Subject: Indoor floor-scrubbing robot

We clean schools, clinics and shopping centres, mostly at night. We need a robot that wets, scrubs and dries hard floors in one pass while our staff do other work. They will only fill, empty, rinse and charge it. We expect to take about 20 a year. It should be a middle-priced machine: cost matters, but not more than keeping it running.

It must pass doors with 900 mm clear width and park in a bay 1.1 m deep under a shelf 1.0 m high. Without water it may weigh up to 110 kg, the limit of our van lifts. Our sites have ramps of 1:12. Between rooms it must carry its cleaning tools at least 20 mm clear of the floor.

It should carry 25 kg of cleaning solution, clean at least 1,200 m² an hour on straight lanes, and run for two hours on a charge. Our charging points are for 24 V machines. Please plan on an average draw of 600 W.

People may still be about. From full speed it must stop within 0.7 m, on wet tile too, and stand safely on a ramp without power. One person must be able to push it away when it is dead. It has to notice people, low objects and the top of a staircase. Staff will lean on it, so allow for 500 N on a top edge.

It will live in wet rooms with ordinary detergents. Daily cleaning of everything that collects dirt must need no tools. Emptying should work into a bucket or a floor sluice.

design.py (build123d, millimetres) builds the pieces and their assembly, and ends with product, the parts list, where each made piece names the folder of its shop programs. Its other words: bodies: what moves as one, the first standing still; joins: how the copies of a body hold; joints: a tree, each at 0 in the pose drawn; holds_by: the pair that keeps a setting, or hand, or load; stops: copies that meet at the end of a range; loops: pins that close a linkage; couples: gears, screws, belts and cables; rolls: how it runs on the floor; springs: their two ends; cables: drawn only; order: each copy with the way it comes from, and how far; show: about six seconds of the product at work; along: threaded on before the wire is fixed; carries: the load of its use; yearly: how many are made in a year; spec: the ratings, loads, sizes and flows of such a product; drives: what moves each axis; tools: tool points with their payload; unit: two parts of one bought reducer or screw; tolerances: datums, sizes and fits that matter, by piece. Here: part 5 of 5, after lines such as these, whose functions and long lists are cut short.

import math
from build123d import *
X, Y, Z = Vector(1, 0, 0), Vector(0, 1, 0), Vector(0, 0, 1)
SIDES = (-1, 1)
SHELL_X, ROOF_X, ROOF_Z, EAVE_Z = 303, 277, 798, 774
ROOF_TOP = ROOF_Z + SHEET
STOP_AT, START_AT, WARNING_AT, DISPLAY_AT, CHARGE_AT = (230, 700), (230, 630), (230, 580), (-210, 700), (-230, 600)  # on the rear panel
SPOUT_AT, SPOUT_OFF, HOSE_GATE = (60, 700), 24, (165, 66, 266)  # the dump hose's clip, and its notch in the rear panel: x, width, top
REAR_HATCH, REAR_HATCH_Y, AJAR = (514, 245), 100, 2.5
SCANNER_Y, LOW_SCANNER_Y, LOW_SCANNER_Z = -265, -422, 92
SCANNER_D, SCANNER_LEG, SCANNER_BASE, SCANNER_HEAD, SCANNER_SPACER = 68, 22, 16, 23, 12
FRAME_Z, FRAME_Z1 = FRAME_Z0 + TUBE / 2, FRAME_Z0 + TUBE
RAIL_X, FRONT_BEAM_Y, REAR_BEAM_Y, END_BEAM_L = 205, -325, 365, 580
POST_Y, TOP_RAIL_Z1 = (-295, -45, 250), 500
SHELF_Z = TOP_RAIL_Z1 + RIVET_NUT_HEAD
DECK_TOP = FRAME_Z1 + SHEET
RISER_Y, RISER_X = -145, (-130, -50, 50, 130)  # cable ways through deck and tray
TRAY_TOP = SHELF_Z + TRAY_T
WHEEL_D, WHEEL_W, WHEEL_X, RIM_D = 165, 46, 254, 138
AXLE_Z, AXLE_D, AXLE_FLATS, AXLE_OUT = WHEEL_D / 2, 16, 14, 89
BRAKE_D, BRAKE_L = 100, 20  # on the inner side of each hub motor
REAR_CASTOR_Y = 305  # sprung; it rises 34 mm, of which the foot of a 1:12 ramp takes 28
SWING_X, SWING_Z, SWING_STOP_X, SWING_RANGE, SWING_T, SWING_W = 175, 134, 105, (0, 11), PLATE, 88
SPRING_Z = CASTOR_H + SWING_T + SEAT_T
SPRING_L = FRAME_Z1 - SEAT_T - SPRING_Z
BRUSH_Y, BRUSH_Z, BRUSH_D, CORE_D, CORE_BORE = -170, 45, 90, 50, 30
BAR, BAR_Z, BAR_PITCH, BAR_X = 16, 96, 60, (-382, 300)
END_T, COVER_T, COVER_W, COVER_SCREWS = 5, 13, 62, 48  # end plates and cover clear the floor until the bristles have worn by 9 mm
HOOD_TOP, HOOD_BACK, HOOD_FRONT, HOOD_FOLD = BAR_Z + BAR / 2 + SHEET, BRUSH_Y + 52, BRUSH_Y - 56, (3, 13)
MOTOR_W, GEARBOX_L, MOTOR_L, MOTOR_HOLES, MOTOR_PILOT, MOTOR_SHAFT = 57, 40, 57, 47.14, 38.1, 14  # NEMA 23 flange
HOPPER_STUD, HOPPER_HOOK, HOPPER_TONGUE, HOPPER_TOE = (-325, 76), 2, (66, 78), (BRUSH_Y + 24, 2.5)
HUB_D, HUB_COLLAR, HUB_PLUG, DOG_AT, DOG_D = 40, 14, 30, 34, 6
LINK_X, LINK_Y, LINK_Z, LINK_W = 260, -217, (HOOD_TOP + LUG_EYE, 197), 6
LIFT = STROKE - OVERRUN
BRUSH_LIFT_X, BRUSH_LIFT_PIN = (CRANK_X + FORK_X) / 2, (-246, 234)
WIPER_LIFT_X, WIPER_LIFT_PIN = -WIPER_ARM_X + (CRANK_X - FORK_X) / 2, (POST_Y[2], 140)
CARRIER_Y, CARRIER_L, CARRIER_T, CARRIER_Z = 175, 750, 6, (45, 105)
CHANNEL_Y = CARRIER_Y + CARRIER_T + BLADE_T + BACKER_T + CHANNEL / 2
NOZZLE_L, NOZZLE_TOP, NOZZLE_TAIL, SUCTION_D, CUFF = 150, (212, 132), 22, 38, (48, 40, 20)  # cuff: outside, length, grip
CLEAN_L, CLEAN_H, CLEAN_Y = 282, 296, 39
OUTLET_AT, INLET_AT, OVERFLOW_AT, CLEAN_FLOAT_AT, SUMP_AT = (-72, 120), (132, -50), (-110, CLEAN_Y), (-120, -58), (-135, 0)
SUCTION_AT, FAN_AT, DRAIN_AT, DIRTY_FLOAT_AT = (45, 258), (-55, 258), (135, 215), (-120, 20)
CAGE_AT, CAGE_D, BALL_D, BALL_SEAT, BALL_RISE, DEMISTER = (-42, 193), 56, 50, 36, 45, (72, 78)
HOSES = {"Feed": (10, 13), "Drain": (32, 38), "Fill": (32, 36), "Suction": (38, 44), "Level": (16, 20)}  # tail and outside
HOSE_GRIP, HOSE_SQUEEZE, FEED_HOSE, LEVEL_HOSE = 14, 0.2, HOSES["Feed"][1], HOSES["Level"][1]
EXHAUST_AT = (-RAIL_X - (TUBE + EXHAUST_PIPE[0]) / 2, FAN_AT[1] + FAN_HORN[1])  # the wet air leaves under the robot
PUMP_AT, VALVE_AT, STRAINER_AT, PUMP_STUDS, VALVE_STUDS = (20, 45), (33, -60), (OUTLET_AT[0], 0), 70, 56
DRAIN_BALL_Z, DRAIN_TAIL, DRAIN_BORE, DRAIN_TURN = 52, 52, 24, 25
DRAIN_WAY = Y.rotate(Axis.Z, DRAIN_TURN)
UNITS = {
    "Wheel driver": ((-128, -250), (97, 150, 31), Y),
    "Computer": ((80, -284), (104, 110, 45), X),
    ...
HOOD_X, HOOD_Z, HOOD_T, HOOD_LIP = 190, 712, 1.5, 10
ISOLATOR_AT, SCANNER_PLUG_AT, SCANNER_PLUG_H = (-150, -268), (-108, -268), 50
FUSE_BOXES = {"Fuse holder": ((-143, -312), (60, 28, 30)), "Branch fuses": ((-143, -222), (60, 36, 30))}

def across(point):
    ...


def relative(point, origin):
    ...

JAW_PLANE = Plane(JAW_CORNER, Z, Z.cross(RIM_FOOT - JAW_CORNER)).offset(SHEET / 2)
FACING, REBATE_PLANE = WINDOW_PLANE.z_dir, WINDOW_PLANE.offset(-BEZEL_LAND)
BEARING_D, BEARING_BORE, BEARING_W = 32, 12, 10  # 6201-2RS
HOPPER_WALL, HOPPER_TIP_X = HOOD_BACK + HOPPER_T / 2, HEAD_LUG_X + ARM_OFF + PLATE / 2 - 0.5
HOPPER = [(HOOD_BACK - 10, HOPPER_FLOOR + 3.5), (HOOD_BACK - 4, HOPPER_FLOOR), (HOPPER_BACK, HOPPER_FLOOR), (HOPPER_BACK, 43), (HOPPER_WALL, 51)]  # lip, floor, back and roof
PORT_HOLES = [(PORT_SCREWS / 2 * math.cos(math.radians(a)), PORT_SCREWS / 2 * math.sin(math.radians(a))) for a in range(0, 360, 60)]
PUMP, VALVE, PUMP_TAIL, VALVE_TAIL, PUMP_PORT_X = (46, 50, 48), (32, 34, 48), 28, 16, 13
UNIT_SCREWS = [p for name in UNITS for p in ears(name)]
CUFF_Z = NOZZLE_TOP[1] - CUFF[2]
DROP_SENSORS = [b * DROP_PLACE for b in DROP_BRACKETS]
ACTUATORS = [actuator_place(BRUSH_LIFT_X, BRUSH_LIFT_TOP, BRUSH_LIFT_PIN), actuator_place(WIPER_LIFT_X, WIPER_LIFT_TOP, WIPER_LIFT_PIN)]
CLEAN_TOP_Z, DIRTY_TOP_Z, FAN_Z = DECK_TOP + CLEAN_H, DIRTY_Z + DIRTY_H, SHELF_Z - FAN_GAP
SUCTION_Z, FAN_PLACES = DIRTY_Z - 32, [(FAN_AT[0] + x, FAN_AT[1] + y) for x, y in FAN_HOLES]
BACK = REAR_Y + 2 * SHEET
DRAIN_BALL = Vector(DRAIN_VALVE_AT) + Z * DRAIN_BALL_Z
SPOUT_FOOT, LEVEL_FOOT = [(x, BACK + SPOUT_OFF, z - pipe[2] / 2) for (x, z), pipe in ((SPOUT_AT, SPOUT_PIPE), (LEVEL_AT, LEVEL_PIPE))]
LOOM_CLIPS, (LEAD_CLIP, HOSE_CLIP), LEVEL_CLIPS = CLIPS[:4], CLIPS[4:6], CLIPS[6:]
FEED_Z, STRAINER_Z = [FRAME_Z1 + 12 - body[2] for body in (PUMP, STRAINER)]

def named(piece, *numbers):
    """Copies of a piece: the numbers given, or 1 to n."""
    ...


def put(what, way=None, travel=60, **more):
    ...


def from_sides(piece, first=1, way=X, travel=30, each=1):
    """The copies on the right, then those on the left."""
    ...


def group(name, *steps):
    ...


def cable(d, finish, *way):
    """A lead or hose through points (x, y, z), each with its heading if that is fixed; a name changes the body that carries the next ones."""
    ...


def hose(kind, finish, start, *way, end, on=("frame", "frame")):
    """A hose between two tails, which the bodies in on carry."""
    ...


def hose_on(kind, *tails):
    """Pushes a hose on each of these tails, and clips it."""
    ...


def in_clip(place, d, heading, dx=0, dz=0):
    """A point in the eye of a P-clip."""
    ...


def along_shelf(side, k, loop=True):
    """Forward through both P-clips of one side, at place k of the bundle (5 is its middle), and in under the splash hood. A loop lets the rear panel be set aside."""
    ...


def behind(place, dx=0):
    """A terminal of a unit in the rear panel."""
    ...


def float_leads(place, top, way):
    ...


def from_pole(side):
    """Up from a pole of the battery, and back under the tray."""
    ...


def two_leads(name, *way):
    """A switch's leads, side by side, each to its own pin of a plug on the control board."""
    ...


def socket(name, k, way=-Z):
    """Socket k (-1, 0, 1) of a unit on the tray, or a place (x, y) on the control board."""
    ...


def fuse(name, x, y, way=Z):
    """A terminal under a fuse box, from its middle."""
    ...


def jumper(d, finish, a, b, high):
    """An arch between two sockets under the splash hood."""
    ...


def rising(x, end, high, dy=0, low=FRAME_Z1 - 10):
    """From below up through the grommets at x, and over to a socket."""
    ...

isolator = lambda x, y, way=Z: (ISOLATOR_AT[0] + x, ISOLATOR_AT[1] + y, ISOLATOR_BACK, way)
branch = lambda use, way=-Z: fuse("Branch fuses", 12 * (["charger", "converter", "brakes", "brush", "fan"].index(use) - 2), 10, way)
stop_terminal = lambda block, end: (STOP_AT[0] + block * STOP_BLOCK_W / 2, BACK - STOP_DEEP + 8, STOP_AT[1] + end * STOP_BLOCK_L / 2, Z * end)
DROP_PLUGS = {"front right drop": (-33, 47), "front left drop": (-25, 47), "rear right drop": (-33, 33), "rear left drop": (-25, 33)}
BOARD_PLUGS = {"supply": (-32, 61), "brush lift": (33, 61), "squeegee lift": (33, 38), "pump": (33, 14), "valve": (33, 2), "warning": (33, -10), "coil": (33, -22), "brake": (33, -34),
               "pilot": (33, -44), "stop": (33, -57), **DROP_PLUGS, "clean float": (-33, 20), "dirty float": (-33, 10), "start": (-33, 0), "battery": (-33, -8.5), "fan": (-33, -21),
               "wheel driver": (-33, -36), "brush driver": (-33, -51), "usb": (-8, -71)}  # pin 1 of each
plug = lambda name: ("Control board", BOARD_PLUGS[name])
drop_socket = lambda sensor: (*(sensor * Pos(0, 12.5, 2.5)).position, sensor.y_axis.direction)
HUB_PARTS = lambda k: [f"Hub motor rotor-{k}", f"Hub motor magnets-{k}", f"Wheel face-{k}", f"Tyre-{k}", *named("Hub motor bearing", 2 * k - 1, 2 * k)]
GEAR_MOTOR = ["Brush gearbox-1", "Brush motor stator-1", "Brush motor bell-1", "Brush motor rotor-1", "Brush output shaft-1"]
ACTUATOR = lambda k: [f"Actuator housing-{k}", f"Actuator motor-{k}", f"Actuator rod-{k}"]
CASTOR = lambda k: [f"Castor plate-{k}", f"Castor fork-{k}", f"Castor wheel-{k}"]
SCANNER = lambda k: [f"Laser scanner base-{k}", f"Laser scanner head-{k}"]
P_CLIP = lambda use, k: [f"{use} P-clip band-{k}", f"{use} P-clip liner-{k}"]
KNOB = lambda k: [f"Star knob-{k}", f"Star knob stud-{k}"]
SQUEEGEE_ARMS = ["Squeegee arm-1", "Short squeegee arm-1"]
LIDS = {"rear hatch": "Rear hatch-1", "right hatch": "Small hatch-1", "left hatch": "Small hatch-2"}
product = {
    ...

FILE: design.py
    "loops": [
        *[{"between": [name, "lift shaft"], "at": [s * LINK_X, LINK_Y, LINK_Z[1]], "axis": list(X)} for name, s in (("right link", -1), ("left link", 1))],
        # Both pins are taken as fixed at the upper ends of their slots; on the floor they leave them, and the tools float
        {"between": ["brush actuator rod", "lift shaft"], "at": [BRUSH_LIFT_X, *BRUSH_LIFT_PIN], "axis": list(X)},
        {"between": ["squeegee actuator rod", "squeegee"], "at": [WIPER_LIFT_X, *WIPER_LIFT_PIN], "axis": list(X)},
    ],
    "stops": [
        *[{"joint": "drain valve", "at": end, "between": ["Drain valve lever-1", "Drain valve-1"]} for end in (0, 90)],
        *[{"joint": "float ball", "at": end, "between": ["Float ball-1", stop]} for end, stop in ((0, "Cage screw-1"), (BALL_RISE, "Air screen-1"))],
        *[{"joint": "castor arm", "at": end, "between": ["Castor arm-1", "Castor arm screw-3"]} for end in SWING_RANGE],
        *[{"joint": name, "at": 90 - tilt, "between": [f"Gooseneck-{2 * k + 1}", "Roof-1"]} for k, (name, tilt) in enumerate(zip(LIDS, (AJAR, 0, 0)))],
        *[{"joint": name, "at": 0, "between": [lid, rest]} for (name, lid), rest in zip(LIDS.items(), ("Hatch buffer-1", "Roof-1", "Roof-1"))],
    ],
    "couples": [{"follows": "brush rotor", "drive": "brush", "ratio": 5, "between": ["Brush motor rotor-1", "Brush output shaft-1"], "unit": True}],
    "springs": [{"copy": "Castor spring-1", "from": ["castor arm", [0, REAR_CASTOR_Y, SPRING_Z]], "to": ["frame", [0, REAR_CASTOR_Y, SPRING_Z + SPRING_L]]}],
    "drives": [
        *[{"joint": name, "by": [f"Hub motor stator-{k}", f"Hub motor rotor-{k}"], "rated": 6, "peak": 12, "speed": 695, "brake": True} for k, name in ((1, "right wheel"), (2, "left wheel"))],
        {"joint": "brush", "by": ["Brush motor stator-1", "Brush motor rotor-1"], "rated": 1.4, "peak": 4, "speed": 3600},
        # The actuators as sold. Their bridges stop the brush lift at 140 N, of which the head's weight takes 50 to 90, and the squeegee lift at 120 N:
        # under 150 N are left where a gap to the shell's edge or the sills closes below 25 mm.
        # A rod that stalls is run back. Their brake is the self-locking screw
        *[{"joint": name, "by": [f"Actuator housing-{k}", f"Actuator rod-{k}"], "rated": 1500, "peak": 1500, "speed": 6, "brake": True} for k, name in ((1, "brush lift"), (2, "squeegee lift"))],
        {"joint": "fan", "by": ["Suction fan housing-1", "Suction fan rotor-1"], "rated": 0.16, "peak": 0.5, "speed": 90000},
        *[{"joint": name, "by": SCANNER(k), "rated": 0.01, "peak": 0.02, "speed": 2520} for k, name in ((1, "roof scanner"), (2, "low scanner"))],
    ],
    "rolls": {"along": [0, -1, 0], "wheels": [["right wheel", "Tyre-1"], ["left wheel", "Tyre-2"], ["front castor wheel", "Castor wheel-1"], ["rear castor wheel", "Castor wheel-2"]]},
    "tools": [{"on": "Clean tank-1", "at": [0, CLEAN_Y, CLEAN_TOP_Z - 5], "payload_kg": 25}],
    "carries": [{"on": ["Clean tank-1"], "newtons": 250}, {"on": ["Recovery tank-1"], "newtons": 300}],
    "spec": {"grams": 81000, "volts": 24, "watts": 600, "run_hours": 2, "use": "indoor, wet", "flows": [
        {"of": "water", "bar": 0.03, "in": [*INLET_AT, CLEAN_TOP_Z + 15], "out": [*OUTLET_AT, DECK_TOP - 15], "bore": 6},
        {"of": "air", "bar": 0.1, "in": [0, CHANNEL_Y, CARRIER_Z[0]], "out": [0, NOZZLE_TOP[0], NOZZLE_TOP[1] - 5], "bore": 6},
        {"of": "water", "bar": 0.05, "in": list(DRAIN_BALL + Z * (DRAIN_TAIL - 5)), "out": list(DRAIN_BALL + DRAIN_WAY * (DRAIN_TAIL - 5)), "open": {"drain valve": 90}, "shut": {"drain valve": 0}, "bore": 20}]},
    "tolerances": {
        "Bearing cover": {"general": "ISO 2768-mK", "datums": [[COVER_W / 2 - 5, 0, 0]], "features": [{"at": [0, 0, -BEARING_W / 2], "d": BEARING_D, "size": "H7", "ra": 1.6}]},
        "Drive hub": {"general": "ISO 2768-mK", "datums": [[-HUB_D / 2 + 4, 0, 0]], "features": [{"at": [-MOTOR_SHAFT / 2, 0, HUB_COLLAR], "size": "H7"}]},
    },
    # Rails. Battery, 24 V 65 Ah: 60 A fuse, isolator, then
    #   24 V 55 A switched by the contactor: wheel driver (2 x 15 A; phase and Hall leads through each axle), brush driver (8 A, fused 15; grey lead),
    #     fan relay (13 A, fused 25), brake relay and both wheel brakes (1 A, fused 3);
    #   24 V 20 A from the charging socket (fused 30 A at the battery's end, ahead of the contactor);
    #   12 V 10 A from the converter (fused 10 A, ahead of the contactor): computer (2 A) and control board (4 A, fused 7);
    #   5 V 1.3 A from the computer's USB ports: both scanners, the display, and the board's controller while its 12 V is cut;
    #   5 V 0.3 A from the board's own regulator: four drop sensors.
    # Control board: a bridge (0.74 and 0.7 A) and a position input for each actuator; a switch each for pump (0.8 A), valve (0.4 A), warning lamp, contactor (0.3 A) and brake relay (0.2 A);
    # inputs for both floats, the drop sensors, the start button, the battery's volts and the fan's current; signals to the fan relay and the motor drivers. All returns meet on the bus bar.
    # Stop button: one contact lies in series with both coils, the other in the board's 12 V, so that lifts and pump stop and the valve shuts. Only the start button resets a stop.
    # The charging socket's pilot contact lies in series with both coils too: with the charger plugged in, the drives have no supply and the brakes are shut.
    # The lamp flashes and sounds for 3 s before the robot moves off. The solution stops when the recovery tank's float rises, or the fan's current shows a shut intake.
    # At rest the brake relay parts both brake coils from the supply, and their springs close them: 2 x 8 N m stop the filled robot from 1 m/s in 0.4 m, and hold it on 1:7.
    # The brakes open only once the wheel driver holds, and they close at a drop while it still brakes. With 0.1 s of delay the robot then stands after 0.3 m,
    # and on wet tile, empty, after 0.6 m. It scrubs at 0.7 m/s, reverses at 0.3, keeps to 0.3 before and on each ramp in its map, and drives off at 0.5 m/s2, on a ramp at 0.2.
    # Like plugs on the control board have like pins. Those of stop button and pilot contact are wired alike: the button's lead takes pins 2 and 3, the pilot's 1 and 2, and each works in either.
    # The cores of a sheathed cable are drawn as one, and so are the terminals in one socket
    "cables": [
        # Supply, 10 mm2 and 4 mm2
        cable(7, "red rubber", *from_pole(-1), (RISER_X[0] - 5, RISER_Y, SHELF_Z - 4, Z), (RISER_X[0] - 5, RISER_Y, TRAY_TOP + 25, Z),
              (-168, -240, 600), fuse("Fuse holder", -20, 0)),
        cable(7, "black rubber", *from_pole(1), *rising(RISER_X[3] + 5, ("Bus bar", 1), 575, low=SHELF_Z - 4)),
        cable(7, "red rubber", fuse("Fuse holder", 20, 0, -Z), (-136, -293, 635, Vector(-27, 39)), isolator(0, -5)),
        cable(7, "red rubber", isolator(4, 4, -Z), (-110, -200, 615), (-75, -120, 625), socket("Contactor", -1)),
        cable(7, "red rubber", isolator(-4, 4, -Z), (-158, -247, 640, Y), fuse("Branch fuses", -18, -8)),
        jumper(7, "red rubber", ("Contactor", 1), ("Wheel driver", 1), 615),
        cable(7, "red rubber", socket("Contactor", 1, Z), (-50, -130, 622), (-100, -210, 635), fuse("Branch fuses", 18, -8)),
        cable(4, "red rubber", branch("converter"), (-110, -185, 648), (90, -205, 610), socket("Converter", -1)),
        cable(4, "red rubber", branch("brush"), (-90, -200, 655), (20, -180, 600), socket("Brush driver", -1)),
        cable(4, "red rubber", branch("fan"), (-85, -185, 660), (5, -110, 615), socket("Fan relay", -1)),
        jumper(7, "black rubber", ("Bus bar", -1), ("Wheel driver", -1), 640),
        jumper(4, "black rubber", ("Bus bar", 0), ("Brush driver", 1), 580),
        jumper(4, "black rubber", ("Bus bar", 0), ("Converter", 0), 595),
        jumper(4, "black rubber", ("Bus bar", -1), ("Fan relay", 1), 570),
        jumper(5, "black rubber", ("Converter", 1), ("Computer", 1), 590),
        jumper(3, "black rubber", ("Converter", 0), ("Control board", (BOARD_PLUGS["supply"][0], BOARD_PLUGS["supply"][1] - 4)), 600),
        cable(3, "red rubber", stop_terminal(-1, 1), (238, 338, 738), (262, 322, 700), *along_shelf(1, 2), (178, -170, 590), socket("Converter", 1)),
        cable(3, "red rubber", stop_terminal(-1, -1), (250, 335, 655), *along_shelf(1, 1), (172, -130, 640), (80, -185, 640), socket(*plug("supply"))),
        cable(4, "red rubber", behind(CHARGE_AT, -5), *along_shelf(-1, 0), (-172, -170, 615), branch("charger", Z)),
        cable(4, "black rubber", behind(CHARGE_AT, 5), *along_shelf(-1, 2), (-60, -85, 650), (70, -90, 600), socket("Bus bar", -1)),
        # Brake relay: its coil, plus and minus to its two contacts, and from these a two-core lead to each wheel's brake
        jumper(4, "grey rubber", plug("brake"), ("Brake relay", 1), 610),
        cable(3, "red rubber", branch("brakes"), (-110, -195, 640), (-25, -155, 605), socket("Brake relay", 0)),
        jumper(3, "black rubber", ("Bus bar", -1), ("Brake relay", 0), 590),
        *[cable(4, "black rubber", (s * (WHEEL_X - WHEEL_W / 2 - BRAKE_L / 2), -BRAKE_D / 2, AXLE_Z, -Y), (s * 200, -75, 108), (s * 150, -105, 140), *rising(s * 131, ("Brake relay", -1), 590, 7)) for s in SIDES],
        # Signals
        jumper(4, "grey rubber", plug("usb"), ("Computer", -1), 600),
        jumper(4, "grey rubber", plug("wheel driver"), ("Wheel driver", 0), 580),
        jumper(4, "grey rubber", plug("brush driver"), ("Brush driver", -1), 595),
        jumper(3, "grey rubber", plug("fan"), ("Fan relay", 0), 600),
        jumper(4, "grey rubber", plug("coil"), ("Contactor", 0), 630),
        jumper(3, "grey rubber", plug("battery"), ("Converter", -1), 615),
        cable(4, "yellow rubber", stop_terminal(1, -1), (254, 335, 655), *along_shelf(1, 5), (176, -130, 650), (80, -200, 640), (20, -280, 600), socket(*plug("stop"))),
        cable(4, "yellow rubber", behind(CHARGE_AT), *along_shelf(-1, 1), (-140, -125, 610), (-40, -260, 610), socket(*plug("pilot"))),
        cable(4, "grey rubber", behind(START_AT), *along_shelf(1, 0), (174, -130, 630), (70, -190, 630), (-30, -250, 590), socket(*plug("start"))),
        cable(4, "grey rubber", behind(WARNING_AT), *along_shelf(1, 3), (170, -130, 620), (70, -200, 620), (15, -255, 585), socket(*plug("warning"))),
        cable(4, "black rubber", behind(DISPLAY_AT), (-250, 318, 670), *along_shelf(-1, 3), (-130, -120, 600), (-20, -200, 620), socket("Computer", -1)),
        *two_leads("clean float", float_leads(CLEAN_FLOAT_AT, CLEAN_TOP_Z, Y), (-118, -34, 505), (-110, -62, 560), (-90, -150, 590)),
        *two_leads("dirty float", float_leads(DIRTY_FLOAT_AT, DIRTY_TOP_Z, -Y), (-120, -15, 788), (-120, -40, 740), (-110, -75, 660), (-80, -220, 600)),
        # The roof scanner's lead lies in a loop on the splash hood: 950 mm, of which lifting the shell takes 750. Its plug is reached through the right hatch
        cable(4, "black rubber", (0, SCANNER_Y, ROOF_TOP + SCANNER_SPACER + SCANNER_LEG - 6, -Z), (0, SCANNER_Y, ROOF_Z - 10, -Z), (30, -305, 730), (100, -320, 716), (155, -240, 716, Y), (130, -120, 716),
              (20, -98, 716, -X), (-120, -100, 716), (-150, -140, 716, -Y), (-100, -175, 716), (-70, -205, 735), (-92, -248, 784), (*SCANNER_PLUG_AT, HOOD_Z + SCANNER_PLUG_H, -Z)),
        cable(4, "black rubber", (*SCANNER_PLUG_AT, HOOD_Z - 14, -Z), (-60, -275, 660), (50, -255, 625), socket("Computer", 0)),
        *[cable(3, "black rubber", drop_socket(d), (s * 225, -366, 205), (s * RAIL_X, -330, 250), (s * RAIL_X, POST_Y[0] - 12, 310, Z), (s * RAIL_X, POST_Y[0] - 12, 420, Z),
                (s * 175, -350, 485), (s * 140, -352, 545), (s * 70, -300, 625), socket(*plug(name))) for s, d, name in zip(SIDES, DROP_SENSORS, DROP_PLUGS)],
        *[cable(3, "black rubber", drop_socket(d), (s * 143, 384, 176), (s * 165, 378, 197), (s * 215, 350, 203), *along_shelf(s, 4, loop=False), (s * 165, -125, 605), (s * 60 - 30, -195, 600), socket(*plug(name)))
          for s, d, name in zip(SIDES, DROP_SENSORS[2:], list(DROP_PLUGS)[2:])],
        cable(4, "black rubber", (-4, LOW_SCANNER_Y, LOW_SCANNER_Z + 18, -X), (-42, LOW_SCANNER_Y, LOW_SCANNER_Z + 16, -X), (-66, -430, 140), (-62, -434, 220), (-40, -425, 430), (20, -360, 590), (60, -280, 610), socket("Computer", 0)),
        # Motors, pump and valve
        *[cable(7, "black rubber", (s * (WHEEL_X - AXLE_OUT), 0, AXLE_Z, -X * s), (s * 124, -35, 98), (s * 122, -100, 138), *rising(s * 125, ("Wheel driver", k), high, -2)) for s, k, high in ((-1, -1, 585), (1, 0, 625))],
        cable(7, "#a9aaa6 rubber", "brush head", (BAR_X[1] + 55, BRUSH_Y - MOTOR_W / 2, BRUSH_Z, -Y), (340, -240, 50), (290, -275, 62), (262, -285, 100), "frame", in_clip(LEAD_CLIP, 7, -X), (150, -240, 164), (110, -185, 166), (62, -146, 166), *rising(RISER_X[2], ("Brush driver", 0), 575, low=FRAME_Z1)),

        cable(5, "black rubber", "brush actuator", (*(ACTUATORS[0] * Pos(-38, 0, 6)).position, -ACTUATORS[0].z_axis.direction), "frame", (238, -245, 476), (225, -215, 468), (180, -198, 455), (100, -160, 452), *rising(RISER_X[2] + 6, plug("brush lift"), 585, 5, SHELF_Z - 4)),
        cable(5, "black rubber", "squeegee actuator", (*(ACTUATORS[1] * Pos(-38, 0, 6)).position, Z), "frame", (-195, 277, 388), (-232, 268, 345), (-254, 240, 200), (-261, 231, 130, -Z), (-262, 213, 109, -Y), (-262, 193, 140),
              (-252, 178, 205), (-200, 150, 400), (-188, 100, 440, -Y), (-188, -80, 450, -Y), (-120, -128, 462), *rising(RISER_X[1] - 6, plug("squeegee lift"), 575, 0, SHELF_Z - 4)),  # its slack hangs in a loop behind the right sill
        cable(6, "black rubber", (FAN_AT[0] + 44, FAN_AT[1], FAN_Z - 100, X), (20, 215, 420), (40, 192, 476), (45, 140, 493, -Y), (45, 20, 493, -Y), (45, -20, 491, -Y), (45, -55, 515), (44, -66, 562), socket("Fan relay", 1)),
        cable(4, "black rubber", (PUMP_AT[0] - 19, PUMP_AT[1] + 70, FRAME_Z1 - 25, -X), (-27, 70, 168), (-25, -60, 170), (-25, -105, 152), (-42, -132, 153), *rising(RISER_X[1] + 5, plug("pump"), 570, -4)),
        cable(4, "black rubber", (VALVE_AT[0] - 16, VALVE_AT[1], FRAME_Z1 - 15, -X), (-8, -78, 168), (-15, -105, 152), (-28, -130, 152), *rising(RISER_X[1] + 5, plug("valve"), 562, 4)),
        # Hoses
        hose("Fill", "grey rubber", "filler", (226, -185, 615), (226, -92, 602), (184, -43, 586), end="tank inlet"),
        hose("Feed", "grey rubber", "tank outlet", (OUTLET_AT[0], 80, STRAINER_Z, -Y), end="strainer inlet"),
        hose("Feed", "grey rubber", "strainer outlet", (-32, -72, 138, X), (PUMP_AT[0] - PUMP_PORT_X, -32, 148, Y), end="pump inlet"),
        hose("Feed", "grey rubber", "pump outlet", end="valve inlet"),
        hose("Feed", "#a9aaa6 rubber", "valve outlet", (85, -142, 151, X), in_clip(HOSE_CLIP, FEED_HOSE, X), "brush head", (305, -152, 134), (368, -168, 108), (372, -205, 90), end="drip tube", on=("frame", "brush head")),
        cable(HOSES["Suction"][1], "black rubber", "squeegee", (0, NOZZLE_TOP[0], CUFF_Z + CUFF[1], Z), "frame", (25, 305, 315), (*SUCTION_AT, SUCTION_Z, Z)),  # its bow takes up the squeegee's lift and float
        hose("Suction", "black rubber", "horn", (*EXHAUST_AT, 365, -Z), end="exhaust"),
        hose("Drain", "black rubber", "tank drain", (200, 212, 380), end="drain inlet"),
        # The dump hose: taken from its clip, it reaches a bucket, a sluice or a toilet
        hose("Drain", "black rubber", "drain outlet", (HOSE_GATE[0], BACK - 1, DRAIN_BALL.Z), (100, 450, 290), (62, 438, 450), end="spout"),
        # The level hose shows what the clean tank holds; taken from its clip and laid down, it drains the tank
        hose("Level", "clear", "sump", (SUMP_AT[0], 50, 120, Y), *[in_clip(c, LEVEL_HOSE, Y) for c in LEVEL_CLIPS], (-100, 413, 160), (-158, 428, 205), (*LEVEL_FOOT[:2], 280, Z), end="level spout"),
    ],
    "order": [
        # Frame
        put("Rail-1"), put(named("Cross beam", 2), X), put("Rail-2", X), put("Spring beam-1", Z), *from_sides("Rail sleeve", each=2), put("End beam-1", -Y), put("End beam-2", Y), put(named("Beam sleeve", 4), -Z), *from_sides("Outrigger", each=2), put(named("Sill", 2), -Z),
        group("castor hanger", put("Castor hanger-1"), put(named("Hanger bar", 2), Y, 75)), put("@castor hanger", -Z),
        put([*named("Short lug", 2), *named("Long lug", 2), "Castor bracket-1", *named("Drop sensor bracket", 3, 4)], -Z), put("Valve bracket-1", X), put("Exhaust stub-1", -X),
        put([*named("Shaft lug", 2), *named("Drop sensor bracket", 2)], Z), put("Deck-1", Z), put([*named("Deck stop", 4), *named("Battery stop", 4)], Z),
        put(named("Post", 6), Z), put(named("Top rail", 2), Z), put(named("Stub", 2), X), put(named("Clevis", 2), -Z),
        put(named("Rivet nut", 8), Z), put(named("Rivet nut", 9, 10, 11, 12), -Z), *[put(P_CLIP(*clip), -Z) for clip in (("Lead", 1), ("Hose", 1), ("Level", 1), ("Level", 2))], put(named("Shelf screw", 5, 6, 7, 8), -Z),
        put(named("Deck stud", 6), Z), put(named("Deck grommet", 4), Z), put("Spring seat-2", -Z), *from_sides("Pivot bush", 5, -X),
        # Solution feed, wheels and castors
        put("Solution pump-1", -Z), *hose_on("Feed", "pump inlet", "pump outlet"), put("Solenoid valve-1", -Z), *hose_on("Feed", "valve inlet", "valve outlet"),
        put(["Solution strainer-1", "Strainer bowl-1"], -Z), *hose_on("Feed", "strainer inlet", "strainer outlet"), put(named("Pump nut", 6), -Z),
        put(["Drain valve-1", "Drain valve lever-1"], X, 80), put(named("Valve screw", 2), -Z), *hose_on("Drain", "drain inlet", "drain outlet"), *hose_on("Suction", "exhaust"),
        put(named("Axle block", 2), -Z), *from_sides("Block bolt", way=-X, travel=70, each=2), *from_sides("Block nut", each=2),
        *[put([f"Hub motor stator-{k}", f"Hub motor brake-{k}", *HUB_PARTS(k)], -Z, 100) for k in (1, 2)], put(named("Axle cap", 2), -Z), put(named("Axle cap screw", 8), -Z),
        *[put(names, d.z_axis.direction, 30) for k, d in enumerate(DROP_SENSORS, 1) for names in (f"Drop sensor-{k}", named("Drop sensor screw", 2 * k - 1, 2 * k))],
        group("low scanner", put("Scanner shelf-1"), put(SCANNER(2), Z), put(named("Low scanner screw", 4), -Z)),
        put(CASTOR(1), -Z), put("@low scanner", -Y, 100), put(named("Castor bolt", 2), -Z, 110), put(named("Castor bolt", 3, 4), -Z, 22), put(named("Castor nut", 4), Z, 20),
        group("rear castor", put("Castor arm-1"), *from_sides("Pivot bush", 7, -Y, 15), put("Spring seat-1", Z), put(CASTOR(2), -Z), put(named("Castor bolt", 5, 6, 7, 8), -Z, 22), put(named("Castor nut", 5, 6, 7, 8), Z), put("Castor spring-1", Z)),
        put("@rear castor", -Z, 100), put(named("Castor arm screw", 1, 3), -Y, 25), put(named("Castor arm screw", 2, 4), Y, 25),
        # Brush head and its lift
        group("brush head", put("Brush hood-1"), put("Hopper stud-1", -Y), put(named("Brush bar", 2), -Z), put([*named("Brush arm", 2), *named("Short lug", 3, 4)], Z), *from_sides("Pivot bush", way=-X, travel=15),
              group("brush drive", put("Motor plate-1"), put(GEAR_MOTOR, X), put(named("Gearbox screw", 4), -X),
                    group("drive hub", put("Drive hub-1"), put("Drive pin-1", Z)), put("@drive hub", -X), put("Hub set screw-1", Z), put("Drip tube-1", -X, 40), *hose_on("Feed", "drip tube")),
              put("@brush drive", X), put(named("End plate bolt", 2), X),
              group("idler", put("Idler hub-1"), put("Idler plate-1", -X), put(["Idler bearing outer ring-1", "Idler bearing inner ring-1"], -X), put("Bearing cover-1", -X), put(named("Cover screw", 4), -X)),
              put("Roller brush-1", -X), put("@idler", -X), put("Drip tube plug-1", -X), *[put(KNOB(k), -X, 15) for k in (3, 4)],
              group("hopper", put("Hopper-1"), *from_sides("Hopper end"), put("Hopper lip-1", Vector(0, *relative(*HOPPER[:2])).normalized(), 10)),
              put("@hopper", path=[[-17, 0, 0], [0, 8, 0], [0, 0, -90]], turn={"at": [HOPPER_TIP_X, HOOD_BACK, sum(HOPPER_TONGUE) / 2], "axis": list(Y), "angle": math.degrees(HOPPER_HOOK / (HOPPER_TIP_X - HOPPER_STUD[0]))}),
              put("Hopper nut-1", Y)),
        put("@brush head", -Z, 80), *from_sides("Pivot screw"), *from_sides("Pivot nut", way=-X, travel=15),
        group("lift shaft", put("Lift shaft-1"), put("Crank-1", -X), put("Crank-2", X), put("Crank-3", X)), put("@lift shaft", Z), *from_sides("Pivot screw", 5),
        *from_sides("Turnbuckle", travel=15), *from_sides("Pivot screw", 7), *from_sides("Pivot nut", 5, -X, 15), *from_sides("Link screw"), *[put(f"Link nut-{k}", path=[[-12 * s, 0, 0], [0, 0, 400]]) for k, s in enumerate(SIDES, 1)],
        put(ACTUATOR(1), path=[[0, -22, -4], [120, 0, 0]]), put("Actuator nut-1", -Y), put(named("Actuator screw", 2), X), put("Actuator nut-2", path=[[-60, 0, 0], [0, 0, 400]]),
        # Squeegee
        group("yoke", put("Squeegee yoke-1"), put([*SQUEEGEE_ARMS, "Squeegee lug-1"], Z), *from_sides("Pivot bush", 3)),
        put("@yoke", -Z, 80), *from_sides("Pivot screw", 3, -X), *from_sides("Pivot nut", 3, travel=15),
        put(ACTUATOR(2), path=[[0, 23, 0], [60, 0, 0], [0, 0, 400]]), put("Actuator nut-3", -Y), put("Actuator screw-3", X), put("Actuator screw-4", -X), put("Actuator nut-4", X),
        group("squeegee bar", put("Squeegee carrier-1"), put(named("Support bracket", 2), Y), put(named("Blade screw", 12), -Y),
              *[put(layer, path=[[0, travel, 0], [0, 0, -80]]) for layer, travel in (("Front blade-1", 31), ("Blade backer-1", 28), (named("Blade spacer", 2), 27))], put("Suction nozzle-1", Y),
              *[put(layer, path=[[0, 15, 0], [0, 0, -80]]) for layer in ("Blade backer-2", "Rear blade-1", "Blade strap-1")], put(named("Wing nut", 12), Y),
              *[put([f"Support wheel-{k}", f"Support wheel sleeve-{k}"], X * s, 30) for k, s in enumerate(SIDES, 1)],
              *from_sides("Support washer"), *from_sides("Support bolt", travel=40), *from_sides("Support nut", way=-X, travel=15)),
        put("@squeegee bar", path=[[0, 0, -30], [0, 18, 0], [800, 0, 0]]), *[put(KNOB(k), Y, 15) for k in (1, 2)], put("Suction cuff-1", Z, 25),
        # Battery and tanks
        put("Battery-1", Z, 340), put(named("Terminal boot", 2), Z),
        group("clean tank", put("Clean tank-1"), put(["Outlet spigot-1", "Sump spigot-1", "Overflow pipe-1"], -Z, 300), put(["Inlet spigot-1", "Long float seal-1"], Z), put("Long float switch-1", Z, 298)),
        put("@clean tank", Z, 360), *hose_on("Feed", "tank outlet"), *hose_on("Level", "sump"), *hose_on("Fill", "tank inlet"),
        put(named("Hold-down bar", 2), Z), put([*named("Short tie rod", 2), *named("Long tie rod", 2)], Z, 320), put(named("Tie nut", 2), -Z, 200), *[put(f"Tie nut-{k}", path=[[0, 0, -14], [-40 * s, 0, 0], [0, 0, -200]]) for k, s in enumerate(SIDES, 5)], put(named("Tie nut", 3, 4, 7, 8), Z),
        group("recovery", put("Tank shelf-1"), put(named("Fan stud", 3), Z), put(named("Fan washer", 3), -Z), put(["Suction fan housing-1", "Suction fan rotor-1"], -Z), put(named("Fan nut", 3), -Z, 20), put("Fan seal-1", Z),
              group("recovery tank", put("Recovery tank-1"), put(["Suction riser-1", "Air riser-1", "Tank stay-1", "Drain spigot-1"], -Z, 300), put("Float seal-1", Z), put("Float switch-1", Z, 115),
                    put("Port gasket-1", Z), put("Port ring-1", Z), put(named("Port washer", 6), Z), put(named("Port screw", 6), Z),
                    *[put(f"Port nut-{k}", path=[[0, 0, -14], [-x / 4, -y / 4, 0], [0, 0, 80]]) for k, (x, y) in enumerate(PORT_HOLES, 1)],
                    group("air screen", put("Air screen-1"), put("Demister-1", -Z, 100), put("Float ball-1", -Z), put("Cage screw-1", -X, 70), put("Cage nut-1", X)),
                    put("@air screen", Z, 150), put("Debris basket-1", Z, 150), put("Basket lid-1", Z), put("Port cap-1", Z)),
              put("@recovery tank", Z), put("Hold-down bar-3", Z), put(named("Upper tie rod", 2), Z, 320), put(named("Tie nut", 9, 10), -Z), put(named("Tie nut", 11, 12), Z)),
        put("@recovery", Z, 170), *hose_on("Suction", "riser", "horn"), *hose_on("Drain", "tank drain"), *[put(P_CLIP("Loom", k), Z) for k in (1, 2, 3, 4)], put(named("Shelf screw", 4), Z),
        # Electrics
        group("tray", put("Electronics tray-1"), put(named("Tray grommet", 4), Z), put([f"{name}-1" for name in UNITS], Z), put(named("Unit screw, thread lock", len(UNIT_SCREWS)), Z),
              put(named("Board spacer", 4), Z), put("Control board-1", Z), put(named("Board screw", 4), Z)),
        put("@tray", Z),
        group("hood", put("Splash hood-1"), put(named("Filler nut", 2), -X), put(["Isolator switch-1", "Isolator switch key-1"], Z), put("Panel nut-5", -Z), put("Scanner socket-1", Z), put("Scanner socket nut-1", -Z),
              put([f"{name}-1" for name in FUSE_BOXES], Z), put(named("Fuse box screw", 4), Z), put(named("Fuse box nut", 4), -Z)),
        put("@hood", Z, 100), put(named("Tray screw", 4), Z), put("Scanner plug-1", Z, 15),
        put("Filler neck-1", X), put(named("Filler screw", 2), X), *hose_on("Fill", "filler"), put("Filler strainer-1", Z), put("Filler cap-1", Z),
        # Shell
        group("shell", put("Roof-1"), put([*named("Rear roof lug", 2), *named("Roof lug", 4)], -Z),
              *[step for k, (side, s) in enumerate((("Right", -1), ("Left", 1))) for step in (
                  group(f"{side} side", put(f"{side} side panel-1"), put(named("Panel clinch nut", 3 * k + 1, 3 * k + 2, 3 * k + 3), -Y)), put(f"@{side} side", X * s))],
              put("Nose-1", -Y), put(["Right cheek-1", "Left cheek-1"], -Y), put("Chin-1", -Y),
              put("Lower cheek plate-1", across(JAW_PLANE.z_dir)), put("Lower cheek plate-2", JAW_PLANE.z_dir), *from_sides("Stiffener", way=-X),
              *[step for k in (1, 2, 3, 4) for step in (group(f"bracket {k}", put(f"Shell bracket-{k}"), put(f"Bracket clinch nut-{k}", Z)), put(f"@bracket {k}", -Z))],
              *[step for k, side, way in ((1, "Right", -across(FACING)), (2, "Left", -FACING)) for step in (put(f"{side} bezel-1", way), put(f"Grille-{k}", way))],
              *[step for k, (name, lid) in enumerate(LIDS.items()) for step in (
                  group(name, put(lid), put(named("Gooseneck", 2 * k + 1, 2 * k + 2), -Z)), put(f"@{name}", path=[[0, 42, 0], [0, 0, 80]]), put(named("Hinge washer", 2 * k + 1, 2 * k + 2), -Z),
                  *from_sides("Hinge screw", 2 * k + 1, travel=26), *from_sides("Hinge nut", 2 * k + 1, -X, 15))],
              *from_sides("Hatch buffer"), put(["Roof grommet-1", *named("Scanner spacer", 4)], Z), put(SCANNER(1), Z), put(named("Roof scanner screw", 4), -Z)),
        put("@shell", Z, 670), put(named("Shell washer", 4), -Z), put(named("Shell screw", 4), -Z),
        group("rear panel", put("Rear panel-1"), put(["Emergency stop button body-1", "Emergency stop button head-1"], Y), put(["Start button-1", "Start button cap-1"], Y), put(["Charging socket-1", "Warning lamp-1", "Display-1"], Y),
              put(["Emergency stop button nut-1", *named("Panel nut", 4)], -Y), put("Emergency stop button contacts-1", -Y),
              put(["Spout clip-1", "Level spout clip-1"], Y), put(named("Spout clip screw", 2), Y), put(named("Spout clip nut", 2), -Y)),
        put("@rear panel", Y), put(named("Rear panel screw", 6), Y), put(["Drain spout-1", "Level spout-1"], Z, 80), *hose_on("Drain", "spout"), *hose_on("Level", "level spout"),
    ],
    "show": [
        {"move": {"brush lift": LIFT, "squeegee lift": LIFT, "roof scanner": 360, "low scanner": 360}, "seconds": 1},
        {"move": {"roll": 300, "roof scanner": 900, "low scanner": 900}, "seconds": 1.2},
        {"move": {"brush lift": 0, "squeegee lift": 0, "brush": 360, "fan": 720, "roof scanner": 1260, "low scanner": 1260}, "seconds": 1},
        {"move": {"roll": 1000, "brush": 3240, "fan": 4320, "roof scanner": 2520, "low scanner": 2520}, "seconds": 2.6, "steady": True},
        {"move": {"rear hatch": 80}, "seconds": 1},
    ],
}
